**Hand-over: regional fire service, remote water cannon**

I spent the day with a regional fire service that is preparing a tender for a tracked firefighting robot with a water cannon. Crews will couple a hose, drive it to a tank, warehouse or tunnel fire by radio, and aim from a safe distance. Other services can order from the same contract, so plan on 120 a year. They want a mid-priced machine. Price and acceptance tests both score, and their own workshop must be able to maintain it.

**Getting there**
- Stowed in a vehicle bay 1,300 mm long, 900 wide and 1,000 high, with the hose off. Not over 190 kg.
- At least 0.9 m/s; 25° ramps, wet; 120 mm kerbs.
- Drags its charged hose, which takes 400 N.
- One hour's work per charge. Stations have 48 V chargers.

**Water**
- Hose is 65 mm with Storz 65 couplings. Their spare nozzles have the 2½ inch NH thread, and must fit.
- At least 20 L/s with 7 bar at the inlet, and a 50 m throw. Pumps can reach 12 bar.
- Solid jet to a fog of at least 100°, changed remotely.
- Aim at least 40° to each side at 20°/s, and from 25° to 65° up at 8°/s.
- It must not slide on wet concrete at 7 bar, with nobody near it.
- The cannon's mounting must take 4,000 N downward.

**Conditions**
- Radiant heat, falling embers, run-off water and grit. IP65.
- The operator must see where the jet goes. People nearby must see the robot through smoke.
- One stop control on the robot halts all motion. A dead robot must be towable.

# The design

## What the jet does to a light robot

Nothing anchors the robot, so recoil comes first. A 740 mm² nozzle throat at 7 bar gives 0.9 × 740 mm² × 37.4 m/s = 25 L/s. Recoil is 25 kg/s × 37.4 m/s, about 930 N, or 132 N a bar.

I plan with 146.5 kg including coupling and hose. With friction of 0.55 on wet concrete and the barrel at 20°, the robot holds 0.55 × 1,437 / (cos 20° − 0.55 sin 20°) = 1,050 N.

- **Ballast for a flat jet at 12 bar:** 1,584 N / (0.55 × 9.81) = 294 kg. The limit is 190 kg, so this loses.
- **Limited aim, chosen:** the barrel never goes below 20°. At higher pressure the controller reads a sensor in the feed pipe and holds the barrel up, at 30° for 10 bar and 36° for 12 bar. The light robot then holds 1,337 N against 1,320 N, and 1,627 N against 1,584 N. On wet ground 1 to 3% is too thin: the robot must be weighed and, if it is lighter than 168 kg, ballasted to that, which holds 1,866 N, and the tracks' grip has to be measured.

## Bringing water through two moving joints

At 25 L/s a 66 mm waterway runs at 7.3 m/s, and each velocity head costs 0.27 bar. A 50 mm bore would cost 0.81 bar a head, too much of 7 bar.

- **Flexible hose to a pivoting nozzle:** at 12 bar a 65 mm hose pushes with 1.2 × 3,318 = 4.0 kN and resists bending. It loses.
- **Barrel beside the pan axis:** one bend radius of offset puts 1,584 N × 0.076 m = 120 N m on the pan drive. It loses.
- **Pipe as the joint, chosen:** water rises through the pan swivel, loops out to the right and returns to the middle through the tilt swivel. The recoil line crosses both axes, so neither drive has to hold it.

Each swivel turns in one 80 x 120 crossed roller bearing. Pressure on the 78 mm seal land is 1.2 × 4,778 = 5.7 kN. With the jet's recoil I estimate up to 9 kN on the bearing, against a static rating of 42.1 kN. Water that passes the two O-rings leaves by a weep hole before it reaches the bearing.

## Fitting the track drives at the floor line

The sprocket axis is 94 mm above the ground and the hull's floor 88 mm.

- **In-line motors across the hull:** two sets of 73 mm reducer and 152 mm motor with brake need 450 mm. There are 404 mm between the sides, and an 80 mm housing would hang to 54 mm. They lose.
- **Offset drive, chosen:** a right-angle 20:1 reducer sits inside the hull with its motor upright. A sealed 39:47 spur stage outside brings the drive down to the sprocket.

The track frames are rigid, which is enough at walking pace and saves springs and arms. The raised front idler lets the belt meet a kerb below the idler's axle.

## Torque at each axis

| Axis | Needed | Available |
|---|---|---|
| Track, each | skid turn on dry concrete (0.8, 168 kg) 31 N m, plus half the hose's pull 200 N × 0.078 m = 16; total 47 N m | 2.39 × 20 × 47/39 × 0.88 = 50.7 N m, taken as 50; 120 peak |
| Pan | about 22 kg at 0.25 m on a 25° side slope: 23 N m, plus seal friction | 1.5 × 60 × 0.4 = 36 N m |
| Tilt | about 12 kg at 0.3 m, plus 2 kg of water at the mouth: 43 N m, plus seal friction | 2.7 × 60 × 0.4 = 64.8 N m |
| Pattern | sleeve friction, to be tested | 400 N |

At peak the sprocket carries 1,540 N of pull and 2 × 800 N of track tension. Its outer 6206 bearing takes 3,140 × 61/31 = 6.2 kN, and up to 2.7 × 17/31 = 1.5 kN more from the gear teeth, within its static rating of about 11 kN. The pinion sits on the reducer's shaft alone, with 2.7 kN at peak against a 3 kN rating.

The 60:1 worms have a lead angle of 4.6° and lock themselves, so pan and tilt need no brakes.

## Materials and processes for 120 a year

Casting or moulding tools would not pay back at this volume.

| Pieces | Material | Process | What it asks of the shape |
|---|---|---|---|
| Hull sides; belly and deck | S355, 3 mm; S235, 2 mm | laser, bending, welding | open bends of 2 mm radius |
| Drive seats | S355 | laser, welding | faced and tapped after welding |
| Track frames | 7075-T6, 8 mm | laser, drilling | flat plate, same on both sides |
| Wheels, rollers, drums | 6061-T6 | turning, hard anodising | hollows open to the ends |
| Wheel axles | 42CrMo4 | turning | steps that fall toward the wheel |
| Gear cases and covers | 6061-T6 | milling | two set-ups |
| Pinions and final gears | 16MnCr5 | hobbing, case-hardening | ground bores |
| Sprockets and shafts | C45 | laser; turning | keyways |
| Waterway | 304 | bought bends, turned ends, TIG | lips that centre the turned ends |
| Worms; worm wheels | 420; bronze | turning; bought | ground journals |
| Nozzle body, baffle, sleeve | 6061-T6 | turning | round parts |
| Lids; monitor seat | 5052-H32, 3 mm; 6061-T6, 8 mm | laser | screws outside the opening |

The monitor seat is 8 mm because the 4,000 N lands there.

Tracks, motors, reducers, bearings, battery, drivers, radio, camera module, thermal camera, lamps and the inlet valve are bought. Every wheel uses the same 6204 bearing, which keeps the workshop's spares short.

## Heat, water and leads

Two spray heads with two nozzles each cool the hull from the feed pipe. Heat mats line the nose and the front lid. Six one-way valves drain the floor, and the controller board has its own sealed box.

Pan is limited, so three leads hang in loops from sealed sockets in the monitor seat to the turret and barrel. No slip ring is needed. A ring clamped to the feed pipe takes the hose's pull into the rear wall, clear of the swivel.

The stop button cuts all five drives and sets the track brakes. For towing, 24 V at the service socket lifts them, from a pack that is to come with each robot.

## Building and servicing

1. Weld the hull, machine its drive seats, coat it and fit the drains and the thermal camera.
2. Build each final drive at the bench and bolt it on from outside. Add frame, wheels, sprocket and track.
3. Slide in the electronics tray through the front hatch. Lower the monitor with its seat, then fit the feed pipe and valve.
4. Drop the track motors through the console, and close its panel.
5. Plug in the leads through the empty battery bay, then fit battery, lids and barrel.

In service the battery comes out through the front hatch with the barrel raised, and a track motor through the console. Whether the service's own workshop can maintain the rest is still to be proved, by letting it strip and rebuild a first robot.

## Check against the brief

| Target | Verdict |
|---|---|
| 1,300 x 900 x 1,000 mm | met: 1,133 with idler forward, 780 over bolt heads, 878 at steepest aim |
| 190 kg | met on estimate: planned at 146.5 kg, but the pieces add up to nearer 168; to be weighed |
| 0.9 m/s | met: 125 rpm on a 78 mm cord radius is 1.0 m/s |
| 25° wet ramp | met without the hose: 607 N needed, 716 N of grip; with 400 N of hose on top it would slip; at 168 kg its grip ends at about 16° with that pull, and sooner once the hose lies on the ramp and its weight pulls too, which is to be tested; is 16° at best enough for the service? |
| 120 mm kerb | to be tested |
| 400 N hose | met: 1,280 N of rated pull, 790 N of wet grip |
| One hour, 48 V | to be tested: 40 Ah / 39 A is barely an hour of unbroken rated drive, and less if not all 40 Ah can be used; the service has to say how much of its hour is driving, and whether its chargers suit a lithium pack and the 58 V, 20 A socket |
| Storz 65, 2½ inch NH | met for coupling and thread, but a spare that reaches more than 61 mm from its axis beside the pattern drive would hit it, so I need the spares' widths; with a spare nozzle the remote change of pattern is lost, and a wider one recoils harder than the controller allows for; the crew therefore sets a switch on the panel, and the controller then keeps the barrel at 62° or more, where 0.55 × sin 62° = 0.49 outweighs cos 62° = 0.47 and no recoil can slide the robot; lower aim with a spare is missed until its limits have been worked out from the spares' bores |
| 20 L/s at 7 bar | met on paper: about 23 L/s after 0.8 bar of losses |
| 50 m throw, 100° fog | to be tested; the outlet cone is 120° |
| 12 bar | pipe wall at 1.2 × 70 / (2 × 3) = 14 MPa; joints to be pressure tested |
| Aim and speeds | met on paper up to about 8.9 bar, with the drag of the swivel seals under pressure still to be tested: ±45° at 24°/s, 20° to 73° at 10°/s; above that the barrel is held higher than 25°, so the low end is missed; will the service hold its pumps to 8.9 bar for low aim? |
| No sliding at 7 bar | met on paper: 924 N against 1,050 N at the lowest aim; it would slide if friction fell below 0.50; at 168 kg, 1,206 N and 0.44 |
| 4,000 N on the mounting | to be tested |
| IP65, radiant heat, embers, run-off water, grit | to be tested, above all on the tracks and the leads above the seat, which lie open to them |
| Operator's view | to be tested in spray and smoke: a camera over the barrel follows the jet, but its axis always points at least 11° upward, so it helps little in driving; a second camera, thermal and fixed on the nose, faces ahead on its own video channel, to show the way and people through smoke so that the robot runs nobody down; it sees the floor from about half a metre ahead; the radio's reach in tunnels and warehouses has to be measured |
| Robot seen through smoke | to be tested, with a light bar and a beacon |
| One stop control | met on paper: it cuts all five drives and sets the track brakes |
| Towing | to be tested: four eyes take the rope, but the brakes lift only with 24 V at the service socket, so a 24 V pack of 5 Ah, not in the model yet, is to come with each robot; the two brakes draw 1 A, so it lasts up to five hours |
| Middle price | not costed |

Weak spots:
- It cannot fire flat. At 146.5 kg the barrel must start to rise just below 8 bar.
- The belly clears 76 mm, but the gear cases beside it clear only 31 mm and the side plates' rear lobes 19 mm.
- The wheels overhang their frame. I estimate 270 MPa at the idler's slot at rated pull astern, still to be tested. Peak pull astern raises the belt's tension from 1,440 N to 2,340 N, and so the slot's stress to about 440 MPa, near the 500 MPa or so at which 7075-T6 yields. This stays open: before release the frame needs more metal there or the controller a lower limit astern, and the slot's fatigue life has to be worked out.
- With the idler more than 5 mm back from its running position, its rim rubs on the tension block. That part of the travel is only for fitting the track.
- The nozzle switch is set by hand. If the crew forgets it with a wide spare fitted, the robot can slide. I can't leave it so: the outlet needs a sensor that tells the controller which nozzle is on, and the model has none yet.

## Footing still to be settled

The model that follows has no ballast, which it needs if it weighs less than 168 kg, and a place for that still has to be worked out. The weighing, any ballast due, the measuring of the tracks' grip and the nozzle sensor hold up its release, since without them it could slide and hit someone.

design.py (build123d, millimetres) builds the pieces and their assembly, and ends with product, the parts list, where each made piece names the folder of its shop programs. Its other words: bodies: what moves as one, the first standing still; joins: how the copies of a body hold; joints: a tree, each at 0 in the pose drawn; stops: copies that meet at the end of a range; couples: gears, screws, belts and cables; rolls: how it runs on the floor; cables: drawn only; order: each copy with the way it comes from, and how far; show: about six seconds of the product at work; along: threaded on before the wire is fixed; yearly: how many are made in a year; spec: the ratings, loads, sizes and flows of such a product; drives: what moves each axis; tools: tool points with their payload. Part 1 of 6:

FILE: design.py
"""Tracked firefighting robot with a pan and tilt water monitor. Sizes are in the hull's frame: x to the rear, y to the right, z up."""

import math

from build123d import *


# Hull
HULL_HALF = 205
SHEET = 2  # belly, deck and console; also their inner bend radius
SIDE_T = 3
INSIDE = HULL_HALF - SIDE_T
FLOOR_Z, DECK_Z = 88, 386
NOSE_X, TAIL_X = -480, 362
DECK_FRONT_X, DECK_REAR_X = -145, 205  # ends of the level deck
FRONT_SLOPE, REAR_SLOPE = 13.5, 27
CHIN_Z, FLOOR_FRONT_X, TAIL_CHAMFER = 170, -410, 37  # the chin has 34 mm to give before the battery
HATCH_HALF, LID_HALF, LID_SCREW_Y = 162, 200, 183
LID_LAP = 22  # how far a lid reaches past the ends of its hatch
FRONT_HATCH = (-266, -34)  # along the front deck, from its upper bend
MID_HATCH = (-104, 148)
GASKET_T, FOAM_T, LID_T, SEAT_T = 2, 3, 3, 8  # closed-cell gaskets are squeezed from FOAM_T down to spacers of GASKET_T
LID_SPACER_D, PANEL_SPACER_D, SPACER_GRIP = 12, 9, 0.3  # the foam grips its spacers
CONSOLE_AT = 90  # down the rear deck
CONSOLE_LONG, CONSOLE_WIDE, CONSOLE_HIGH, CONSOLE_BEVEL = 152, 402, 60, 18
RIM_T, RIM_W = 6, 18
PANEL_SCREWS = [(u, y) for u in (-66, 66) for y in (-168, -56, 56, 168)]
STOP_AT, ISOLATOR_AT, GAUGE_AT = (-32, -90), (5, 144), (42, -140)
BUTTONS = [(-17, -52), (-17, -20), (13, -52), (43, -52)]
TOGGLES = [(-24, -158), (12, -158), (12, -130)]  # the last tells the controller that a spare nozzle is fitted
GUARD_D, GUARD_BORE, GUARD_H, GUARD_PCD = 100, 54, 26, 76
ISOLATOR_NECK, ISOLATOR_FLANGE = 46, 4
CHARGE_Y, SERVICE_Y, SOCKET_H = 150, 8, 38
AERIAL_X, WHIP_Y, STUB_Y = 185, -42, -82
SPRAY_X, SPRAY_Z, SPRAY_FLAT = 175, 352, 7
SPRAY_ANGLES, SPRAY_NOZZLE_AT = (-45, 45), 42  # from upright
HATCH_PLATE_Y, HATCH_PLATE_Z, HATCH_PLATE = -134, 262, (118, 66)  # inspection cover on the rear wall
LIGHT_H, LIGHT_LONG = 70, 266
BRACKET_SCREWS = [(u, y) for u in (-326, -304) for y in (-114, 114)]
LIGHT_PORT_AT = (-315, 165)
BEACON_AT, CAGE_R, CAGE_H, CAGE_ROD, CAGE_RINGS, CAGE_EAR = (95, -134), 52, 114, 6, (34, 96), 67
BATTERY_X, BATTERY_Z, BATTERY = -296, 124, (200, 270, 180)
STRAP_PITCH, STRAP_W, STRAP_SCREW_Y, STRAP_GAP, STRAP_PAD = 80, 30, 151, 4, 6
BATTERY_STOP, BATTERY_PLAY = (54, 200, 3), 2  # the pack stands against the rear stop, clear of the front one
LIMBER, BATTERY_WINDOW = (110, 165, 20), (130, 220)  # arches in the legs of the battery's tray, and the window in its top
HANDLE_PITCH, HANDLE_ROOM, HANDLE_BAR = 130, (110, 30), (16, 8)
LINER_T, NOSE_LINER = 6, (392, 120)
TOW_EYE_T, TOW_EYE_Z = 8, (255, 185)  # on the nose and the rear wall
BREATHER_AT = (-94, 171)  # on the rear wall, under the inspection cover
DRIVING_CAMERA_Z, LINER_PORT = 213, 30  # on the nose, level with the gap between two cross tubes; the heat mat's hole lets a socket reach its nut
DRAIN_UP = 20  # the outlet of the pan swivel's weep, up the tail's chamfer
SCUPPERS, SCUPPER_STEM = [(x, y) for x in (-130, 80, 200) for y in (-160, 160)], 6
SCUPPER_GUARD = (60, 56, 12, 20)  # length and width of its sole, its depth, and the run of its ramps
TRAY_X, TRAY_Z, TRAY, TRAY_REAR = -73, 106, (222, 310, 3), 104
TRAY_POSTS, TRAY_CATCHES = ([(x, -y), (x, y)] for x, y in ((-112, 90), (89, 36)))  # the screws lie under the front hatch
TRAY_SLIDE = 14  # sideways, into its catches
HOOD, HOOD_WALL, HOOD_LAP, HOOD_FLOOR_T, HOOD_LID_T = 150, 3, 3, 3, 4  # the board's sealed box
HOOD_LEG, HOOD_PILLAR, HOOD_PILLARS = 60, 80, (132, 100)  # under its floor, and between floor and lid
HOOD_ROWS, HOOD_PITCH = (36, 62), 28  # its sockets
HOOD_LEADS = {-1: (("panel", "stop", "coil", "supply"), ("light", "beacon", "brakes", "aux")), 1: (("pressure", "service", "radio", "can"), ("pan", "fuse", "pattern", "tilt"))}  # by side and row
PORT_D, PORT_HOLE, PORT_BACK, PORT_MOUTH, PLUG_GRIP, PLUG_LONG = 16, 16.5, 11, 20, 8, 34  # sealed sockets and their plugs
FUSE_AT, FUSE, FUSE_HOLES, FUSE_LEAD_H = (90, 48), (14, 26, 32), 38, 21  # on the box's floor, behind it
BOARD_AT, BOARD, BOARD_LIFT = (-40, 0), (120, 116), 10
BOARD_HOLES = [(x, y) for x in (-56, -2, 56) for y in (-54, 54)] + [(-56, 4), (56, 4)]
BOARD_PLUGS = {**{name: (x, -50) for name, x in dict(supply=-43, coil=-21, brakes=8, light=19, beacon=30, stop=44).items()},
               **{name: (x, 50) for name, x in dict(pan=-42, tilt=-17, pattern=10, aux=25, can=41).items()}, "radio": (53, 24), "pressure": (53, 13.5), "panel": (53, -16)}
DRIVER_AT, DRIVER, DRIVER_HOLES = (-30, 108), (150, 90, 42), (138, 60)
MODULE_AT, MODULE, MODULE_HOLES = (78, 108), (52, 90, 32), (0, 78)  # converter and radio
CONTACTOR_AT, CONTACTOR_HOLES, STUD_Y, STUD_TOP, BOOT_R = (56, 0), 68, 11, 56, 8
DRIVER_STRIP, STRIP_H, BATTERY_PLUG = 54, 6, (92, -70, 8)  # terminals

# Running gear; places are (x, z), and y is measured out from the middle
TRACK_Y, TRACK_W, CARCASS, CLEAT, CORD = 304, 140, 12, 10, 6
TRACK_LINKS, SPROCKET_TEETH = 46, 10
LUG_H, LUG_IN, LUG_OUT = 14, 12, 22  # two rows of guide lugs
SPROCKET_AT, SPROCKET_R, SPROCKET_W = (360, 94), 72, 12
TOOTH_FLANK, WINDOW_W = [(-4, 10.2), (4.5, 9.8, 10), (16, 6.2, 3)], 20  # height and half width of a tooth; the track's window for it
ROLLER_AT, ROLLER_R = (30, 308), 38
IDLER_AT, IDLER_R, IDLER_TRAVEL = (-475, 205), 70, (10, 25)  # forward, back
IDLER_SLOT, IDLER_NUT = 12.3, (18, 7)
ROAD_R, ROAD_Z, ROAD_PITCH = 60, 82, 180
FRONT_WHEEL_AT = (-385, ROAD_Z)
ROAD_WHEELS = [(FRONT_WHEEL_AT[0] + k * ROAD_PITCH, ROAD_Z) for k in (1, 2, 3)]
PAD_H, FRAME_T, PLATE_Y, PLATE_T = 15, 8, 378, 3  # the pads leave 4.5 between the axle bolts and the hull
PAD_SHANK, POST_D = 11, 20
FRAME_Y = HULL_HALF + PAD_H
FRAME_OUT = FRAME_Y + FRAME_T
WHEEL_Y, ROAD_W, OUTER_W, WAIST_W = 243, 122, 138, 52
WHEEL_BEARING, BEARING_SUNK, WHEEL_FLOAT, WHEEL_GRIP = (20, 47, 14), 3, 0.2, 0.028  # 6204; its aluminium seat stays tight to 70 C, wet or dry, and retaining compound holds it beyond
WHEEL_BORE, WHEEL_HUB_R, WHEEL_TREAD, WHEEL_WEB = 38, 29, 4, 6
FRONT_WHEEL_HOLES, IDLER_HOLES = 9, 7
AXLE_FOOT, AXLE_PILOT, PILOT_D, WAIST_R = 12, 7, 16, 22
POSTS = [(-210, 162), (15, 148), (195, 190)]
CROSS_TUBES, TUBE_D, TUBE_BORE = [(-440, 248), (-420, 178), (-300, 106.5)], 30, 24  # they take the moment of the track's pull on the overhung front wheels
FRAME_BOLTS = CROSS_TUBES + [(x, 124) for x, _ in ROAD_WHEELS] + [(-195, 280), (90, 275), (200, 226)]
JACK_X, JACK_Y, JACK_BLOCK, JACK_SCREWS = -392, 8, (20, 48, 15), 32
PEEP_HOLE = (-308, 210)
PLATE_SHOULDER, PLATE_HEEL, PLATE_LOBE = (130, 302), (240, 76), SPROCKET_R + 3
PLATE_RIB_W, PLATE_RIB_LONG, PLATE_RIB_WRAP = 10, 215, 90

# Final drive; it lies between hull and track, and its heights are measured out from its seat
DRIVE_MODULE, PINION_TEETH, GEAR_TEETH, DRIVE_ANGLE = 2, 39, 47, 150
DRIVE_CENTRES = DRIVE_MODULE * (PINION_TEETH + GEAR_TEETH) / 2
DRIVE_SEAT_T, WINDOW_PLAY = 7, 2
CASE_Y = HULL_HALF + DRIVE_SEAT_T
CASE_H, CASE_FLOOR, CASE_WALL, GEAR_ROOM, PINION_ROOM = 23, 5, 13, 50, 42.5
FLANGE_T, FLANGE_R, FLANGE_EDGE, FLANGE_EAR = 8, 74, 9, (77, 120)
COVER_T, COVER_PAD, COVER_BOSS, COVER_BOSS_R, COVER_SEAT = 7, 13, 56, 38, 3.5  # the screws' heads lie below the cover, clear of the drum
GEAR_Z, GEAR_W, GEAR_HOLE, PINION_HUB = 6, 16, 16, 35
SHAFT_BEARING, BEARING_SPAN, SHAFT_SEAL = (30, 62, 16), 31, (40, 62, 7)  # two 6206
SHAFT_D, SHAFT_COLLAR, SHAFT_END = 30, 2.5, 160
COVER_CLIP, COVER_CLIP_W = dict(thick=2, lug=7.3, back=5.5, hole=2.5, groove=65, gap=8.1), 2.15  # DIN 472 62 x 2
DRUM_GAP, DRUM_WALL, DRUM_NECK_R, DRUM_SCREW_R = 2, 4, 56, 46
REDUCER_D, REDUCER_PILOT, REDUCER_PCD, REDUCER_SHAFT = 80, 60, 70, 20  # flange of an 80 mm planetary reducer
REDUCER_SHOULDER, REDUCER_TIP = 4, 35  # its shaft, from the flange
REDUCER_BACK, PAD_R = -15, REDUCER_D / 2 + WINDOW_PLAY - 0.2  # the case's pad for it centres in the hull's window
MOTOR_ANGLE, MOTOR_FOOT, MOTOR_FLANGE, MOTOR_PILOT, MOTOR_PCD = 86, 52, 10, 70, 90  # an 80 mm motor, in line with the console's opening
PINION_HUB_Z, PINION_CLAMP_Z = REDUCER_BACK + REDUCER_SHOULDER, REDUCER_BACK + REDUCER_TIP + 0.5
STANDOFFS = [(DRIVE_CENTRES + 36, 0), (DRIVE_CENTRES + 10, 22), (DRIVE_CENTRES + 10, -22)]

# Waterway
PIPE_D, PIPE_BORE, BEND_R, WATERWAY = 76, 70, 76.2, 66  # 3 inch OD tube, 11 gauge, and its 1 D bends of 3 inch radius
G_THREAD, G_PITCH, G_LONG = 75.2, 2.309, 24  # G 2 1/2
NH_THREAD, NH_PITCH = 77.9, 3.387  # 2 1/2 inch NH nozzle thread
INLET_Z, PAN_X, TILT_Z, ELEVATION = 200, 24, 478, 35
TILT_X = PAN_X - 2 * BEND_R
UNION_LONG, UNION_GASKET, FEED_END, FEED_NOSE = 38, 6, 406, 3
BULKHEAD_T, BULKHEAD_PCD, BULKHEAD_GASKET = 14, 118, 100
PINCH_R, PINCH_SEAT, PINCH_SLIT = 59, 16, 5
FEED_FLATS, FLATS_X, FLATS_W = 72, 371.5, 11
FEED_START, FEED_THREAD, UNION_THREAD = PAN_X + BEND_R + UNION_LONG - G_LONG, G_LONG + 4, G_LONG + 2
TAPS_X, SENSOR_X = (255, 290), 325  # cooling spray branches and the pressure sensor
VALVE_LONG, VALVE_STEM = 112, 46

# Swivels; z runs from the worm wheel's middle toward the turning pipe
WORM_MODULE, WHEEL_TEETH, WORM_D, WORM_CENTRES, WHEEL_W = 1.75, 60, 22, 63.7, 14
LEAD_ANGLE = math.degrees(math.asin(WORM_MODULE / WORM_D))
WORM_LEAD = round(math.pi * WORM_MODULE / math.cos(math.radians(LEAD_ANGLE)), 3)
WORM_HALF, WORM_BACKLASH = 18, 0.2
SWIVEL_BEARING, WORM_BEARING = (80, 120, 16), (15, 35, 11)  # crossed rollers; 7202 B, a pair face to face
HOUSING_R, HOUSING_ROOM, HOUSING_LOW, HOUSING_TOP = 71, 56.5, -36, 22
DIRT_SEAL, REGISTER_H = (85, 105, 10), 4
BLOCK_HALF, BLOCK_TAIL, BLOCK_HEAD, ADAPTER_SCREWS = 23, -57, 60, 36
WORM_SEATS, WORM_WAY, CLIP_GROOVE_W = (-47, 40), 27, 1.6
WORM_CLIP = dict(thick=1.5, lug=5.4, back=3.4, hole=2.5, groove=37, gap=6.8)  # DIN 472 35 x 1.5
SWIVEL_SCREW_R, SWIVEL_SCREW_ANGLES = 62.5, range(65, 296, 46)
SOCKET_SCREW_R, SOCKET_SCREW_ANGLES = 65.5, range(-14, 246, 37)  # none lies behind the pipe's bend
HUB_ENDS, COLLAR_D, SEAL_LAND, LAND_GAP, SPIGOT_TIP, SOCKET_END = (-14, 8), 85, 78, 0.25, -53, -67
SPIGOT_NUT_T, SPIGOT_PITCH = 6, 1.5
SOCKET_FLANGE, SOCKET_RINGS, WEEP_R, WEEP_ANGLE = 8, (-42.5, -48.5), 52, 222
SOCKET_NIP = 0.35  # the flange stands this clear of the housing, and 0.13 with the narrowest ring in the deepest seat
WELD_PILOT = 2  # a lip that centres each turned piece in its bend and backs the weld
STOP_ARM_T, STOP_ARM_R, STOP_ARM_GAP = 4, 68, 0.5
ADAPTER_LONG, ADAPTER_FLANGE, ADAPTER_PILOT, ADAPTER_RING = 32, 8, 3, 28
DOG_AT, DOG_D, DOG_LONG, TANG_W, TANG_LONG, GRUB_AT = 62, 16, 24, 5, 7, 78
KNOB_GRUB_AT, KNOB_BORE, WORM_HEX = -68, 11, 10
MOTOR_COVER_AT, MOTOR_COVER_LONG, COVER_SCREW_AT, MOTOR_CAP_T = 73, 180, 78, 5
TILT_Y, PAN_WORM_ANGLE = 104, 70
PAN_SWING, PAN_OVERRUN, ELEVATIONS = 45, 1, (20, 73)
PAN_Z = INLET_Z + BEND_R - SOCKET_END
LOOP_Y = TILT_Y - SOCKET_END
SEAT_Z = DECK_Z + GASKET_T
PEDESTAL_H = SEAT_Z - PAN_Z - HOUSING_TOP
SEAT_PORTS = [(-62, -36), (-66, -5), (-74, 25)]

# Barrel; z runs from the tilt axis to the mouth, x points to its upper side
CLAMP_AT, CLAMP_W, CLAMP_R, CLAMP_SCREW_Y, TOWER_H, TOWER_HALF = 82, 32, 51, 53, 112, 22.5
CLAMP_EAR = 26
OUTLET_D, NOZZLE_AT, THREAD_AT, SPIDER_AT, SPIDER_T = 84, 180, 192, 218, 12
SLIDE_D, SLIDE_FROM, LIP_AT, BAFFLE_AT = 96, 238, 370, 366
LIP_R, FOG_ANGLE, THROAT = 45, 120, 3.3
SLIDE_RINGS, SLIDE_GAP, GUIDE_GROOVE, RING_GROOVE, STOP_SCREW_AT, STROKE = (284, 344), 0.15, 1.4, 2.5, 320, 20
NOZZLE_GRIP_R, NOZZLE_LUG_AT, NOZZLE_LUG_ANGLE, NOZZLE_LUG = 51, 203, 45, (14, 11)
RING_AT, RING_T, RING_PCD, SLEEVE_END, MOUTH_AT = 262, 8, 108, 392, 398
ACTUATOR_H, ACTUATOR_LONG = 76, 122
CAMERA_AT, CAMERA_DIP = (200, 96), 9
CAMERA_D, CAMERA_WALL, CAMERA_HALF, CAP_PLUG, CAP_SCREW, CAP_RING = 90, 3, 104, 24, 95, 19
CAMERA_MOUTH, CAMERA_LAND, CAP_GROOVE = (86, 13), (84.5, 25), 81.4  # bore and depth; the O-rings are squeezed 22%
RAIL_T, RAIL_SCREWS, RAIL_GLAND = 12, (-52, 5), -70
RAIL_X = 1 - CAMERA_D / 2  # the tube lies on the edges of the rail's groove
SHIELD_GAP, SHIELD_T, SHIELD_WRAP, SHIELD_ENDS, SHIELD_CORNER = 6, 1.5, 210, (-118, 136), 40
BRACKET_T, TOWER_SCREWS = 3, (64, 100)

# Catalogue parts
PLANETARY_GEAR_MOTOR_D = 42  # gearbox diameter
PLANETARY_GEAR_MOTOR_MOTOR = 41.8  # motor diameter
PLANETARY_GEAR_MOTOR_GEAR = 50  # gearbox length, longer with each stage
PLANETARY_GEAR_MOTOR_CAN = 67  # motor length behind it
PLANETARY_GEAR_MOTOR_ENC = 14  # encoder's length behind the motor, without its plug; 0 without one
PLANETARY_GEAR_MOTOR_SHAFT = 8  # shaft diameter
PLANETARY_GEAR_MOTOR_FLAT = 7  # shaft thickness at the flat
PLANETARY_GEAR_MOTOR_CUT = 16  # length of the flat
PLANETARY_GEAR_MOTOR_E = 22  # shaft length from the front face
PLANETARY_GEAR_MOTOR_BOSS = 25  # centring boss diameter
PLANETARY_GEAR_MOTOR_BH = 2.5  # centring boss height
PLANETARY_GEAR_MOTOR_PCD = 32  # bolt circle
PLANETARY_GEAR_MOTOR_N = 4  # tapped holes
PLANETARY_GEAR_MOTOR_MS = 4  # thread of the holes
PLANETARY_GEAR_MOTOR_DEEP = 8  # depth of the holes
EMERGENCY_STOP_D = 22  # threaded body in the hole
EMERGENCY_STOP_COLLAR = 29.5  # collar diameter
EMERGENCY_STOP_COLLAR_H = 11  # collar height
EMERGENCY_STOP_HEAD = 40  # mushroom head diameter
EMERGENCY_STOP_HEAD_H = 19  # head height
EMERGENCY_STOP_RISE = 39  # head's top above the panel, without a key
EMERGENCY_STOP_TRAVEL = 5  # travel to the latch
EMERGENCY_STOP_KEY_D = 0  # lock barrel in the head, 0 for twist release
EMERGENCY_STOP_PANEL = 2  # panel thickness that it is drawn for
EMERGENCY_STOP_MAX_PANEL = 5  # thickest panel
EMERGENCY_STOP_NUT = 29  # fixing ring diameter
EMERGENCY_STOP_NUT_H = 6  # fixing ring height
EMERGENCY_STOP_DEEP = 47  # depth behind the panel's front, without solder tabs
EMERGENCY_STOP_BLOCK_W = 10  # width of one contact block
EMERGENCY_STOP_BLOCK_L = 38  # length of the contact blocks
EMERGENCY_STOP_BLOCKS = 2  # contact blocks side by side
EMERGENCY_STOP_SCREW = 5.5  # head of a terminal screw, turned from behind (0: solder tabs)
EMERGENCY_STOP_TERM_W = 0  # solder tab's width (0: screw terminals)
EMERGENCY_STOP_TERM_T = 0  # solder tab's thickness
EMERGENCY_STOP_TERM_L = 0  # solder tab's length
PANEL_PUSH_BUTTON_BARREL = 19  # barrel thread, major diameter
PANEL_PUSH_BUTTON_HEAD = 22  # head diameter
PANEL_PUSH_BUTTON_HEAD_H = 2  # head height
PANEL_PUSH_BUTTON_BUTTON = 14.5  # button diameter
PANEL_PUSH_BUTTON_RAISE = 0.3  # how far the button stands above the head
PANEL_PUSH_BUTTON_TRAVEL = 2.5  # button travel
PANEL_PUSH_BUTTON_THREAD_L = 16  # threaded length behind the panel's front
PANEL_PUSH_BUTTON_DEPTH = 30  # depth behind the panel's front, without the tabs
PANEL_PUSH_BUTTON_TABS = [[-4.75, 0], [0, 0], [4.75, 0]]  # tabs' places, x and y
PANEL_PUSH_BUTTON_TAB_L = 7  # tab length
PANEL_PUSH_BUTTON_NUT = 22  # nut across flats
PANEL_PUSH_BUTTON_PANEL = 2  # panel thickness for which the nut is drawn
PANEL_PUSH_BUTTON_RING = []  # diameter of the light ring, on lit sizes
HOSE_FITTING_D = 9.728  # thread's major diameter
HOSE_FITTING_PITCH = 0.907  # thread pitch
HOSE_FITTING_L = 7  # thread length
HOSE_FITTING_HEX = 14  # hexagon across flats
HOSE_FITTING_HEX_H = 5  # hexagon height
HOSE_FITTING_HOSE = 8  # hose bore
HOSE_FITTING_BARB = 9  # diameter over the barbs
HOSE_FITTING_BARB_L = 22  # length of the tail above the hexagon
HOSE_FITTING_N = 4  # barbs
HOSE_FITTING_BORE = 6  # waterway
HOSE_FITTING_H = 34  # overall length
PARALLEL_KEY_B = 6  # width
PARALLEL_KEY_H = 6  # height
PARALLEL_KEY_L = 28  # length over the round ends
PARALLEL_KEY_CHAMFER = 0.3  # chamfer of the long edges

GRIP, KEY_PLAY, LEAD_IN = 0.02, 0.05, 0.5  # bearing seats under size, keyways in hubs over size, chamfer at the mouth of a seat
PITCHES = {3: 0.5, 4: 0.7, 5: 0.8, 6: 1, 8: 1.25, 10: 1.5, 12: 1.75}
UP, DOWN = (Align.CENTER, Align.CENTER, Align.MIN), (Align.CENTER, Align.CENTER, Align.MAX)
FLIP = Rot(180, 0, 0)
STANCE = Rot(0, 0, -90)  # the robot stands with its rear toward -y and its right side toward +x


def polar(r, angle, centre=(0, 0)):
    return (centre[0] + r * math.cos(math.radians(angle)), centre[1] + r * math.sin(math.radians(angle)))


def grid(size, centre=(0, 0)):
    return [(centre[0] + i * size[0] / 2, centre[1] + j * size[1] / 2) for i in (-1, 1)[: 1 + bool(size[0])] for j in (-1, 1)[: 1 + bool(size[1])]]


def facing(origin, z, x):
    return Location(Plane(origin, x_dir=x, z_dir=z))


def spots(points, z=0, frame=Location()):
    return [frame * Pos(*p, z) for p in points]


def outline(points, plane=Plane.XY):
    """A closed figure. A third number rounds that corner, or chamfers it if negative."""
    corners = []
    for before, point, after in zip(points[-1:] + points[:-1], points, points[1:] + points[:1]):
        at, size = Vector(point[:2]), point[2] if len(point) > 2 else 0
        back, ahead = (Vector(before[:2]) - at).normalized(), (Vector(after[:2]) - at).normalized()
        half = math.radians(back.get_angle(ahead)) / 2
        leg = size / math.tan(half) if size > 0 else -size
        crown = at + (back + ahead).normalized() * (size / math.sin(half) - size) if size > 0 else None
        corners.append((at + back * leg, crown, at + ahead * leg))
    with BuildSketch(plane) as sketch:
        with BuildLine():
            for (start, crown, end), following in zip(corners, corners[1:] + corners[:1]):
                if crown is not None:
                    ThreePointArc(start, crown, end)
                elif start != end:
                    Line(start, end)
                if (following[0] - end).length > 1e-6:
                    Line(end, following[0])
        make_face()
    return sketch.sketch


def section(*points):
    """The half section of a round piece, as (radius, z)."""
    return outline(list(points), Plane.XZ)


def oblong(x0, x1, y0, y1, corner=0, plane=Plane.XY):
    return outline([(x0, y0, corner), (x1, y0, corner), (x1, y1, corner), (x0, y1, corner)], plane)


def folded(points, t, r, plane=Plane.XZ):
    """The section of a bent sheet that lies to the left of the line through points."""
    ways = [(Vector(b) - Vector(a)).normalized() for a, b in zip(points, points[1:])]
    near, far = [], []
    for point, a, b in zip(points, ways[:1] + ways, ways + ways[-1:]):
        left, turn = Vector(-a.Y - b.Y, a.X + b.X) * (t / (1 + a.dot(b))), a.cross(b).Z
        radii = (0, 0) if abs(turn) < 1e-9 else (r + t, r) if turn > 0 else (r, r + t)
        near.append((*point, radii[0]))
        far.append((point[0] + left.X, point[1] + left.Y, radii[1]))
    return outline(near + far[::-1], plane)


def belted(circles, plane=Plane.XY):
    """The figure that a belt makes round circles (x, y, r), listed anticlockwise."""
    with BuildSketch(plane) as sketch:
        Polygon(*[polar(c[2], normal, c) for a, b, normal in tangents(circles) for c in (a, b)], align=None)
        for x, y, r in circles:
            with Locations((x, y)):
                Circle(r)
    return sketch.sketch


def tangents(circles):
    return [(a, b, math.degrees(math.atan2(b[1] - a[1], b[0] - a[0]) - math.acos((a[2] - b[2]) / math.dist(a[:2], b[:2])))) for a, b in zip(circles, circles[1:] + circles[:1])]


def holes(d, depth, places):
    """Drills the part being built; each place stands on the face, its z pointing out."""
    with Locations(*places):
        Cylinder(d / 2, depth, align=DOWN, mode=Mode.SUBTRACT)


def blind(d, depth, places):
    point = d / 2 * math.tan(math.radians(20))
    holes(d, depth, places)
    with Locations(*[place * Pos(0, 0, -depth) * FLIP for place in places]):
        Cone(d / 2, 0, point, align=UP, mode=Mode.SUBTRACT)


def tapped(d, depth, places):
    """A blind thread, with its core drilled three pitches deeper."""
    holes(d, depth, places)
    blind(round(d - PITCHES[d] + 0.01, 1), depth + 3 * PITCHES[d], places)


def lead_in(d, places):
    with Locations(*places):
        Cone(d / 2, d / 2 + LEAD_IN, LEAD_IN, align=DOWN, mode=Mode.SUBTRACT)


def hub_keyway(d, width, deep):
    return oblong(0, d / 2 + deep, -(width + KEY_PLAY) / 2, (width + KEY_PLAY) / 2)


def keyway(width, length, floor, z):
    """A closed keyway on the +x side of a shaft."""
    with BuildSketch(Plane.YZ.offset(floor)) as slot:
        with Locations((0, z)):
            SlotOverall(length, width, rotation=90)
    return slot.sketch


def teeth(module, count, backlash, plane=Plane.XY):
    """An involute gear of 20 degrees, with a tooth on +x."""
    pitch, pressure = module * count / 2, math.radians(20)
    base, root, tip = pitch * math.cos(pressure), pitch - 1.25 * module, pitch + module
    involute = lambda r: math.tan(a := math.acos(min(base / r, 1))) - a
    half = lambda r: math.degrees(math.pi / 2 / count - backlash / 2 / pitch + involute(pitch) - involute(r))
    flank = (root, pitch - module / 4, tip)
    tooth = [Edge.make_three_point_arc(*[polar(r, -half(r)) for r in flank]), Edge.make_line(polar(tip, -half(tip)), polar(tip, half(tip))),
             Edge.make_three_point_arc(*[polar(r, half(r)) for r in flank[::-1]]), Edge.make_line(polar(root, half(root)), polar(root, 360 / count - half(root)))]
    with BuildSketch(plane) as sketch:
        add(Face(Wire([edge.rotate(Axis.Z, 360 * k / count) for k in range(count) for edge in tooth])))
    return sketch.sketch


# Frames and places that follow from the sizes
FRONT_DECK = Location((DECK_FRONT_X, 0, DECK_Z), (0, -FRONT_SLOPE, 0))
MID_DECK = Pos(0, 0, DECK_Z)
CONSOLE = Location((DECK_REAR_X, 0, DECK_Z), (0, REAR_SLOPE, 0)) * Pos(CONSOLE_AT, 0, 0)
REAR_WALL = facing((TAIL_X, 0, 0), (1, 0, 0), (0, 1, 0))
CONSOLE_BACK = facing((CONSOLE_LONG / 2, 0, SOCKET_H), (1, 0, 0), (0, 1, 0))
NOSE_Z = DECK_Z - (DECK_FRONT_X - NOSE_X) * math.tan(math.radians(FRONT_SLOPE))
TAIL_Z = DECK_Z - (TAIL_X - DECK_REAR_X) * math.tan(math.radians(REAR_SLOPE))
NOSE_UNDER, TAIL_UNDER = (z - SHEET / math.cos(math.radians(a)) for z, a in ((NOSE_Z, FRONT_SLOPE), (TAIL_Z, REAR_SLOPE)))
BELLY_LINE = [(NOSE_X, NOSE_UNDER), (NOSE_X, CHIN_Z), (FLOOR_FRONT_X, FLOOR_Z), (TAIL_X - TAIL_CHAMFER, FLOOR_Z), (TAIL_X, FLOOR_Z + TAIL_CHAMFER), (TAIL_X, TAIL_UNDER)]
BREATHER = REAR_WALL * Pos(*BREATHER_AT)
DRIVING_CAMERA = facing((NOSE_X, 0, DRIVING_CAMERA_Z), (-1, 0, 0), (0, -1, 0))
DRAIN = facing((polar(DRAIN_UP, 45, BELLY_LINE[3])[0], 0, polar(DRAIN_UP, 45, BELLY_LINE[3])[1]), (1, 0, -1), (0, 1, 0))
PINION_AT = polar(DRIVE_CENTRES, DRIVE_ANGLE, SPROCKET_AT)
CASE_ON_FRAME = Pos(*SPROCKET_AT) * Rot(0, 0, DRIVE_ANGLE)
MOTOR_ON_SIDE = Pos(*PINION_AT) * Rot(0, 0, MOTOR_ANGLE)
CASE_SCREWS = [polar(GEAR_ROOM + CASE_WALL / 2, a) for a in (82, 147, 213, 278)] + [polar(PINION_ROOM + CASE_WALL / 2, a, (DRIVE_CENTRES, 0)) for a in (-82, -28, 28, 82)]
CASE_DOWELS = [polar(GEAR_ROOM + CASE_WALL / 2, 180), polar(PINION_ROOM + CASE_WALL / 2, 0, (DRIVE_CENTRES, 0))]
FLANGE_EARS = [polar(FLANGE_EAR[0], s * FLANGE_EAR[1], (DRIVE_CENTRES, 0)) for s in (-1, 1)]
FLANGE_SCREWS = [polar(FLANGE_R - FLANGE_EDGE, a, (DRIVE_CENTRES, 0)) for a in (-60, 0, 60)] + FLANGE_EARS
REDUCER_SCREWS, TRACK_MOTOR_SCREWS = ([polar(pcd / 2, a) for a in (45, 135, 225, 315)] for pcd in (REDUCER_PCD, MOTOR_PCD))
REDUCER_HOLES = [polar(REDUCER_PCD / 2, a + s * (DRIVE_ANGLE - MOTOR_ANGLE), (DRIVE_CENTRES, 0)) for a in (45, 135, 225, 315) for s in (-1, 1)]  # four for each hand
DRUM_SCREWS = [polar(DRUM_SCREW_R, a) for a in (0, 120, 240)]
HOOD_PORTS = {name: facing(((k - 1.5) * HOOD_PITCH, s * (HOOD / 2 - HOOD_WALL), z), (0, s, 0), (1, 0, 0)) for s, rows in HOOD_LEADS.items() for z, row in zip(HOOD_ROWS, rows) for k, name in enumerate(row)}
FUSE_SCREWS = grid((0, FUSE_HOLES), FUSE_AT)
SWIVEL_SCREWS = [polar(SWIVEL_SCREW_R, a) for a in SWIVEL_SCREW_ANGLES]
SOCKET_SCREWS = [polar(SOCKET_SCREW_R, a) for a in SOCKET_SCREW_ANGLES]
BULKHEAD_SCREWS = [polar(BULKHEAD_PCD / 2, a) for a in (45, 135, 225, 315)]
HATCH_PLATE_SCREWS = grid((HATCH_PLATE[0] - 18, HATCH_PLATE[1] - 18))
SCUPPER_HOLES = [polar(15, a, at) for at in SCUPPERS for a in range(0, 360, 60)]
RING_SCREWS = [polar(RING_PCD / 2, a) for a in (45, 135, 225, 315)]
WORM_AXIS = facing((WORM_CENTRES, 0, 0), (0, 1, 0), (1, 0, 0))
PAN_FRAME = Pos(PAN_X, 0, PAN_Z) * Rot(0, 0, PAN_WORM_ANGLE)
AIM, ABOVE = (-polar(1, ELEVATION)[0], 0, polar(1, ELEVATION)[1]), (polar(1, ELEVATION)[1], 0, polar(1, ELEVATION)[0])
TILT_FRAME = facing((TILT_X, TILT_Y, TILT_Z), (0, -1, 0), ABOVE)
BARREL = facing((TILT_X, 0, TILT_Z), AIM, ABOVE)
CAMERA_ON_BARREL = Location((CAMERA_AT[0], 0, CAMERA_AT[1]), (0, -CAMERA_DIP, 0))
CAMERA = BARREL * CAMERA_ON_BARREL
CLAMP_MID = CLAMP_AT + CLAMP_W / 2


def lid_screws(hatch):
    ends = (hatch[0] - LID_LAP / 2, hatch[1] + LID_LAP / 2)
    return [(x, y) for x in (ends[0], sum(hatch) / 2, ends[1]) for y in (-LID_SCREW_Y, LID_SCREW_Y)] + [(x, y) for x in ends for y in (-LID_SCREW_Y / 3, LID_SCREW_Y / 3)]


def radial(r, angle, z):
    """A place on a round face, its z pointing away from the axis."""
    return facing((*polar(r, angle), z), (*polar(1, angle), 0), (0, 0, 1))


def flat_points(frame, points):
    return [tuple((frame * Pos(*p)).position)[:2] for p in points]


# Hull


def drive_window():
    """The way for the reducer, without its motor, through the hull's side."""
    half = REDUCER_D / 2 + WINDOW_PLAY
    return oblong(-half, MOTOR_FOOT + WINDOW_PLAY, -half, half, 4, Plane(MOTOR_ON_SIDE))


def make_hull_side():
    under = DECK_Z - SHEET
    bends = [(DECK_REAR_X - SHEET * math.tan(math.radians(REAR_SLOPE / 2)), under, SHEET), (DECK_FRONT_X + SHEET * math.tan(math.radians(FRONT_SLOPE / 2)), under, SHEET)]
    with BuildPart() as side:
        extrude(outline([BELLY_LINE[0], *[(*p, 2 * SHEET) for p in BELLY_LINE[1:-1]], BELLY_LINE[-1], *bends]), amount=SIDE_T)
        holes(TUBE_BORE, SIDE_T, spots(FRAME_BOLTS, SIDE_T))
        extrude(drive_window(), amount=SIDE_T, mode=Mode.SUBTRACT)
        holes(9, SIDE_T, spots([p for p in flat_points(CASE_ON_FRAME, FLANGE_SCREWS) if p[1] > FLOOR_Z], SIDE_T))
        with BuildSketch(Plane((SPRAY_X, SPRAY_Z, 0))):
            Circle(8.2)
            add(oblong(-9, 9, SPRAY_FLAT + 0.2, 9), mode=Mode.SUBTRACT)
        extrude(amount=SIDE_T, mode=Mode.SUBTRACT)
    return side.part


def make_cross_tube():
    return sleeve(TUBE_BORE, TUBE_D, 2 * INSIDE)


def make_tow_eye():  # for a shackle; it stands in line with the hull's side
    with BuildPart() as eye:
        extrude(outline([(0, -32), (48, -20, 18), (48, 20, 18), (0, 32)]), amount=TOW_EYE_T / 2, both=True)
        holes(24, TOW_EYE_T, [Pos(25, 0, TOW_EYE_T / 2)])
    return eye.part


def make_belly():
    hatch = REAR_WALL * Pos(HATCH_PLATE_Y, HATCH_PLATE_Z)
    with BuildPart() as belly:
        extrude(folded(BELLY_LINE, SHEET, SHEET), amount=INSIDE, both=True)
        holes(PIPE_D + 6, SHEET, [REAR_WALL * Pos(0, INLET_Z)])
        holes(12.4, SHEET, [BREATHER, DRAIN, DRIVING_CAMERA])
        holes(SCUPPER_STEM, SHEET, spots(SCUPPERS, FLOOR_Z + SHEET))
        holes(11, SHEET, spots(SCUPPER_HOLES, FLOOR_Z + SHEET))  # they pass a burst spray hose's 1 L/s with 40 mm of water on the floor, half way up to the board's box
        holes(6.4, SHEET, spots(BULKHEAD_SCREWS, 0, REAR_WALL * Pos(0, INLET_Z)) + spots(HATCH_PLATE_SCREWS, 0, hatch))
        wide, high = HATCH_PLATE[0] / 2 - 18, HATCH_PLATE[1] / 2 - 14
        extrude(oblong(-wide, wide, -high, high, 6, Plane(hatch)), amount=-SHEET, mode=Mode.SUBTRACT)
    return belly.part


def make_scupper_guard():  # a skid under each valve, ramped ahead and astern and open to both sides
    long, wide, deep, ramp = SCUPPER_GUARD
    tip = -SHEET * ramp / math.hypot(ramp, deep - SHEET)
    with BuildPart() as guard:
        extrude(folded([(-long / 2 - ramp, tip), (-long / 2, -deep), (long / 2, -deep), (long / 2 + ramp, tip)], SHEET, SHEET), amount=wide / 2, both=True)
    return guard.part


def make_deck():
    line = [(TAIL_X, TAIL_Z), (DECK_REAR_X, DECK_Z), (DECK_FRONT_X, DECK_Z), (NOSE_X, NOSE_Z)]
    with BuildPart() as deck:
        extrude(folded(line, SHEET, SHEET), amount=HULL_HALF, both=True)
        for frame, hatch in ((FRONT_DECK, FRONT_HATCH), (MID_DECK, MID_HATCH)):
            extrude(oblong(*hatch, -HATCH_HALF, HATCH_HALF, 8, Plane(frame)), amount=-SHEET, mode=Mode.SUBTRACT)
            holes(8.7, SHEET, spots(lid_screws(hatch), 0, frame))
        long, wide = CONSOLE_LONG / 2 - 12, CONSOLE_WIDE / 2 - 14
        extrude(oblong(-long, long, -wide, wide, 16, Plane(CONSOLE)), amount=-SHEET, mode=Mode.SUBTRACT)
        holes(8.7, SHEET, spots(BRACKET_SCREWS, 0, FRONT_DECK))
        holes(12.4, SHEET, spots([(AERIAL_X, WHIP_Y), (AERIAL_X, STUB_Y)], DECK_Z))
        holes(PORT_HOLE, SHEET, spots([LIGHT_PORT_AT], 0, FRONT_DECK))
    return deck.part


def console_wall(sockets):
    long, wide = CONSOLE_LONG / 2, CONSOLE_WIDE / 2
    line = [(0, -wide), (long - CONSOLE_BEVEL, -wide), (long, CONSOLE_BEVEL - wide), (long, wide - CONSOLE_BEVEL), (long - CONSOLE_BEVEL, wide), (0, wide)]
    with BuildPart() as wall:
        extrude(folded(line, SHEET, SHEET, Plane.XY), amount=CONSOLE_HIGH)
        for d, y in sockets:
            holes(d, SHEET, [CONSOLE_BACK * Pos(y, 0)])
    return wall.part


def make_console_front():
    return console_wall([])


def make_console_back():
    return console_wall([(24.4, CHARGE_Y), (16.4, SERVICE_Y)])


def console_ring(thick, screw):
    long, wide = CONSOLE_LONG / 2, CONSOLE_WIDE / 2
    with BuildPart() as ring:
        extrude(oblong(-long, long, -wide, wide, -CONSOLE_BEVEL), amount=thick)
        extrude(oblong(RIM_W - long, long - RIM_W, RIM_W - wide, wide - RIM_W, 10), amount=thick, mode=Mode.SUBTRACT)
        holes(screw, thick, spots(PANEL_SCREWS, thick))
    return ring.part


def make_console_rim():
    return console_ring(RIM_T, 5)


def make_panel_gasket():
    return console_ring(FOAM_T, PANEL_SPACER_D - SPACER_GRIP)


def make_control_panel():
    long, wide = CONSOLE_LONG / 2 + 5, CONSOLE_WIDE / 2 + 3
    with BuildPart() as panel:
        extrude(oblong(-long, long, -wide, wide, -CONSOLE_BEVEL + 6), amount=LID_T)
        holes(5.5, LID_T, spots(PANEL_SCREWS, LID_T))
        holes(22.3, LID_T, spots([STOP_AT], LID_T))
        holes(ISOLATOR_NECK + 0.4, LID_T, spots([ISOLATOR_AT], LID_T))
        holes(19.2, LID_T, spots(BUTTONS, LID_T))
        holes(12.4, LID_T, spots(TOGGLES + [GAUGE_AT], LID_T))
        holes(5.5, LID_T, spots(grid((GUARD_PCD, 0), ISOLATOR_AT), LID_T))
    return panel.part


def make_switch_guard():
    with BuildPart() as guard:
        revolve(section((GUARD_BORE / 2, 0, -0.5), (GUARD_D / 2, 0, -0.5), (GUARD_D / 2, GUARD_H, 10), (GUARD_BORE / 2, GUARD_H, 5)), axis=Axis.Z)
        tapped(5, 11, [p * FLIP for p in spots(grid((GUARD_PCD, 0)))])
    return guard.part


def hatch_plate(hatch, thick, gasket=False):
    with BuildPart() as plate:
        extrude(oblong(hatch[0] - LID_LAP, hatch[1] + LID_LAP, -LID_HALF, LID_HALF, 10), amount=thick)
        holes(LID_SPACER_D - SPACER_GRIP if gasket else 6.6, thick, spots(lid_screws(hatch), thick))
        if gasket:
            extrude(oblong(*hatch, -HATCH_HALF, HATCH_HALF, 8), amount=thick, mode=Mode.SUBTRACT)
    return plate.part


def make_front_lid():
    return hatch_plate(FRONT_HATCH, LID_T)


def make_front_gasket():
    return hatch_plate(FRONT_HATCH, FOAM_T, True)


def make_seat_gasket():
    return hatch_plate(MID_HATCH, FOAM_T, True)


def make_monitor_seat():
    with BuildPart() as seat:
        add(hatch_plate(MID_HATCH, SEAT_T))
        holes(113.4, SEAT_T, [Pos(PAN_X, 0, SEAT_T)])
        holes(6.6, SEAT_T, spots(flat_points(PAN_FRAME, SWIVEL_SCREWS), SEAT_T))
        holes(PORT_HOLE, SEAT_T, spots(SEAT_PORTS, SEAT_T))
        holes(12, SEAT_T, spots([BEACON_AT], SEAT_T))
        holes(5, SEAT_T, spots(grid((2 * CAGE_EAR, 0), BEACON_AT), SEAT_T))
    return seat.part


def rear_plate(thick, screw):
    with BuildPart() as plate:
        extrude(oblong(-HATCH_PLATE[0] / 2, HATCH_PLATE[0] / 2, -HATCH_PLATE[1] / 2, HATCH_PLATE[1] / 2, 6), amount=thick)
        holes(screw, thick, spots(HATCH_PLATE_SCREWS, thick))
    return plate.part


def make_rear_cover():
    return rear_plate(LID_T, 5.5)


def make_rear_gasket():
    return rear_plate(FOAM_T, PANEL_SPACER_D - SPACER_GRIP)


def make_frame_pad():
    with BuildPart() as pad:
        revolve(section((0, -PAD_SHANK), (TUBE_BORE / 2 - 0.15, -PAD_SHANK, -1), (TUBE_BORE / 2 - 0.15, 0), (17, 0), (17, PAD_H, -0.5), (0, PAD_H)), axis=Axis.Z)
        tapped(10, 18, [Pos(0, 0, PAD_H)])
    return pad.part


FLANGE_OUTLINE = [(*FLANGE_EARS[0], FLANGE_EDGE), (DRIVE_CENTRES, 0, FLANGE_R), (*FLANGE_EARS[1], FLANGE_EDGE)]


def make_drive_seat():  # faced and tapped in the welded hull; it leads the sprocket's moment into the floor and the rear wall
    with BuildPart() as seat:
        for lobe in (FLANGE_OUTLINE[:2], FLANGE_OUTLINE[1:]):
            extrude(belted(lobe, Plane(CASE_ON_FRAME)), amount=DRIVE_SEAT_T)
        extrude(drive_window(), amount=DRIVE_SEAT_T, mode=Mode.SUBTRACT)
        holes(8, DRIVE_SEAT_T, spots(FLANGE_SCREWS, DRIVE_SEAT_T, CASE_ON_FRAME))
    return seat.part


BAY_ENDS = (-BATTERY[0] / 2 - BATTERY_PLAY, BATTERY[0] / 2)


def make_battery_tray():
    (front, rear), floor = BAY_ENDS, FLOOR_Z + SHEET - BATTERY_Z
    with BuildPart() as tray:
        extrude(folded([(rear, floor), (rear, 0), (front, 0), (front, floor)], SHEET, SHEET), amount=HULL_HALF - 25, both=True)
        holes(8.7, SHEET, spots(grid((STRAP_PITCH, 2 * STRAP_SCREW_Y))))
        long, wide = (size / 2 for size in BATTERY_WINDOW)
        extrude(oblong(-long, long, -wide, wide, 15), amount=-SHEET, mode=Mode.SUBTRACT)
        near, far, high = LIMBER
        for ends in ((-far, -near), (near, far)):
            extrude(oblong(*ends, floor - high, floor + high, 8, Plane.YZ), amount=rear, both=True, mode=Mode.SUBTRACT)
    return tray.part


def make_battery_strap():
    side, top, foot = BATTERY[1] / 2 + 0.5, BATTERY[2] + STRAP_GAP, STRAP_SCREW_Y + 8
    with BuildPart() as strap:
        extrude(folded([(-foot, 0), (-side, 0), (-side, top), (side, top), (side, 0), (foot, 0)], 2, 2, Plane.YZ), amount=STRAP_W / 2, both=True)
        holes(6.6, 2, spots(grid((0, 2 * STRAP_SCREW_Y)), 2))
    return strap.part


def make_strap_pad():
    with BuildPart() as pad:
        extrude(oblong(-STRAP_W / 2, STRAP_W / 2, 10 - BATTERY[1] / 2, BATTERY[1] / 2 - 10), amount=STRAP_PAD)
    return pad.part


def make_battery_stop():
    high, wide, thick = BATTERY_STOP
    with BuildPart() as stop:
        extrude(outline([(-wide / 2, 0), (wide / 2, 0), (wide / 2, high, 8), (-wide / 2, high, 8)]), amount=thick)
    return stop.part


POST_H = TRAY_Z - FLOOR_Z - SHEET


def make_tray_post():
    with BuildPart() as post:
        revolve(section((0, 0), (8, 0, -0.5), (8, 3), (6, 3), (6, POST_H, -0.5), (0, POST_H)), axis=Axis.Z)
        tapped(5, 10, [Pos(0, 0, POST_H)])
    return post.part


def make_tray_catch():  # a keyhole of the tray slides under its head
    head = POST_H + TRAY[2] + 0.5
    with BuildPart() as catch:
        revolve(section((0, 0), (8, 0, -0.5), (8, POST_H), (4, POST_H), (4, head), (8, head), (8, head + 3, -1), (0, head + 3)), axis=Axis.Z)
    return catch.part


DRIVER_SCREWS = [p for s in (-1, 1) for p in grid(DRIVER_HOLES, (DRIVER_AT[0], s * DRIVER_AT[1]))]
MODULE_SCREWS = [p for s in (-1, 1) for p in grid(MODULE_HOLES, (MODULE_AT[0], s * MODULE_AT[1]))] + grid((0, CONTACTOR_HOLES), CONTACTOR_AT)
HOOD_FEET = grid(HOOD_PILLARS, BOARD_AT)


def make_electronics_tray():
    with BuildPart() as tray:
        extrude(oblong(TRAY_REAR - TRAY[0], TRAY_REAR, -TRAY[1] / 2, TRAY[1] / 2, 8), amount=TRAY[2])
        for x, y in TRAY_CATCHES:
            extrude(oblong(x - 4.5, x + 4.5, y - 4.5, y + TRAY_SLIDE, 4), amount=TRAY[2], mode=Mode.SUBTRACT)
        holes(17.5, TRAY[2], spots(TRAY_CATCHES, TRAY[2], Pos(0, TRAY_SLIDE)))
        holes(5.5, TRAY[2], spots(TRAY_POSTS, TRAY[2]))
        holes(5.4, TRAY[2], spots(DRIVER_SCREWS + MODULE_SCREWS + HOOD_FEET, TRAY[2]))
        holes(HOOD_PILLARS[1], TRAY[2], spots([BOARD_AT], TRAY[2]))
    return tray.part


def make_board_hood():  # square tube, welded all round to its floor
    with BuildPart() as hood:
        with BuildSketch():
            Rectangle(HOOD, HOOD)
            Rectangle(HOOD - 2 * HOOD_WALL, HOOD - 2 * HOOD_WALL, mode=Mode.SUBTRACT)
        extrude(amount=HOOD_PILLAR - GASKET_T)
        holes(PORT_HOLE, HOOD_WALL, [port * FLIP for port in HOOD_PORTS.values()])
    return hood.part


HOOD_EDGE = HOOD / 2 + HOOD_LAP


def make_hood_floor():  # its tab carries the fuse
    e, tab, (near, far) = HOOD_EDGE, FUSE_AT[0] + 9, (FUSE_AT[1] + s * (FUSE_HOLES / 2 + 8) for s in (-1, 1))
    with BuildPart() as floor:
        extrude(outline([(-e, -e, 3), (e, -e, 3), (e, near, 3), (tab, near, 3), (tab, far, 3), (e, e), (-e, e, 3)]), amount=HOOD_FLOOR_T)
        holes(4.5, HOOD_FLOOR_T, spots(grid(HOOD_PILLARS), HOOD_FLOOR_T))
        holes(4.2, HOOD_FLOOR_T, spots(BOARD_HOLES, HOOD_FLOOR_T, Rot(0, 0, 180)))
        holes(5.4, HOOD_FLOOR_T, spots(FUSE_SCREWS, HOOD_FLOOR_T))
    return floor.part

def make_hood_gasket():
    inside = HOOD / 2 - HOOD_WALL - 1.5
    with BuildPart() as gasket:
        extrude(oblong(-HOOD_EDGE, HOOD_EDGE, -HOOD_EDGE, HOOD_EDGE, 3), amount=FOAM_T)
        extrude(oblong(-inside, inside, -inside, inside, 3), amount=FOAM_T, mode=Mode.SUBTRACT)
    return gasket.part


def make_hood_lid():  # clear, for the board's lamp
    with BuildPart() as lid:
        extrude(oblong(-HOOD_EDGE, HOOD_EDGE, -HOOD_EDGE, HOOD_EDGE, 3), amount=HOOD_LID_T)
        holes(4.5, HOOD_LID_T, spots(grid(HOOD_PILLARS), HOOD_LID_T))
    return lid.part


def make_controller_board():
    with BuildPart() as board:
        extrude(oblong(-BOARD[0] / 2, BOARD[0] / 2, -BOARD[1] / 2, BOARD[1] / 2), amount=1.6)
        holes(3.2, 1.6, spots(BOARD_HOLES, 1.6))
    return board.part


BRACKET_MID = (BRACKET_SCREWS[0][0] + BRACKET_SCREWS[-1][0]) / 2


def make_light_bracket():
    foot = LIGHT_LONG / 2 - BRACKET_SCREWS[-1][1]
    with BuildPart() as bracket:
        extrude(folded([(-10, 0), (foot + 3, 0), (foot + 3, LIGHT_H + 22)], 3, 3, Plane.YZ), amount=22, both=True)
        holes(6.6, 3, spots(grid((BRACKET_SCREWS[-1][0] - BRACKET_SCREWS[0][0], 0)), 3))
        holes(9, 3, [facing((0, foot + 3, LIGHT_H), (0, 1, 0), (1, 0, 0))])
    return bracket.part


def make_cage_base():
    with BuildPart() as base:
        with BuildSketch():
            Circle(CAGE_R + 8)
            SlotCenterToCenter(2 * CAGE_EAR, 16)
            Circle(CAGE_R - 7, mode=Mode.SUBTRACT)
        extrude(amount=3)
        holes(5.5, 3, spots(grid((2 * CAGE_EAR, 0)), 3))
        holes(CAGE_ROD + 0.2, 3, spots([polar(CAGE_R, a) for a in (45, 135, 225, 315)], 3))
    return base.part


def cage_hoop(high):
    with BuildPart() as hoop:
        with BuildLine(Plane.XZ):
            FilletPolyline((-CAGE_R, 0), (-CAGE_R, high), (CAGE_R, high), (CAGE_R, 0), radius=10)
        with BuildSketch(Plane((-CAGE_R, 0, 0))):
            Circle(CAGE_ROD / 2)
        sweep()
    return hoop.part


def make_upper_hoop():
    return cage_hoop(CAGE_H + CAGE_ROD)


def make_lower_hoop():
    return cage_hoop(CAGE_H)


def make_cage_ring():
    with BuildPart() as ring:
        with BuildSketch(Plane.XZ):
            with Locations((CAGE_R + CAGE_ROD, 0)):
                Circle(CAGE_ROD / 2)
        revolve(axis=Axis.Z, revolution_arc=359)
    return ring.part


def make_spray_head():  # its two 120 degree cones of mist, ahead and astern, reach the hull's side, console, monitor and camera, and rain on deck and nose
    with BuildPart() as head:
        revolve(section((0, -16), (8, -16, -1), (8, -3), (6.8, -3), (6.8, 0), (12, 0), (12, 12, -1), (9, 12), (9, 36), (11, 36), (11, 50, 3), (0, 50)), axis=Axis.Z)
        extrude(oblong(SPRAY_FLAT, 9, -8, 8), amount=-16, mode=Mode.SUBTRACT)  # the flat keeps it upright in the hull's side
        holes(9.73, 9, [Pos(0, 0, -16) * FLIP])  # G 1/8
        blind(8.8, 62.5, [Pos(0, 0, -16) * FLIP])
        holes(6, 9, [radial(11, a, SPRAY_NOZZLE_AT) for a in SPRAY_ANGLES])
    return head.part


# Running gear


def make_track_frame():
    edge = [(-535, 160, 40), (-535, 255, 40), (-440, 278, 60), (35, 342, 50), (232, 240, 15), (204, 150, 30), (204, 52, 25), (-412, 44, 25), (-445, 120, 40)]
    jack = JACK_X + JACK_BLOCK[0] / 2  # the first window gives a spanner room round the jack's nut and head
    windows = [[(jack, 186), (-350, 165), (-235, 165), (-235, 248), (jack, 225)], [(-170, 160), (-50, 160), (-50, 275), (-170, 255)], [(10, 170), (160, 170), (160, 222), (10, 262)]]
    with BuildPart() as frame:
        extrude(outline(edge), amount=FRAME_T)
        for window in windows:
            extrude(outline([(*p, 14) for p in window]), amount=FRAME_T, mode=Mode.SUBTRACT)
        with BuildSketch():
            with Locations((IDLER_AT[0] + (IDLER_TRAVEL[1] - IDLER_TRAVEL[0]) / 2, IDLER_AT[1])):
                RectangleRounded(sum(IDLER_TRAVEL) + IDLER_NUT[0] + 2, IDLER_SLOT, 2)
        extrude(amount=FRAME_T, mode=Mode.SUBTRACT)
        holes(PILOT_D + 0.3, FRAME_T, spots([ROLLER_AT, FRONT_WHEEL_AT, *ROAD_WHEELS], FRAME_T))
        holes(11, FRAME_T, spots(FRAME_BOLTS + POSTS, FRAME_T))
        holes(6.6, FRAME_T, spots(grid((0, JACK_SCREWS), (JACK_X, IDLER_AT[1])), FRAME_T))
    return frame.part
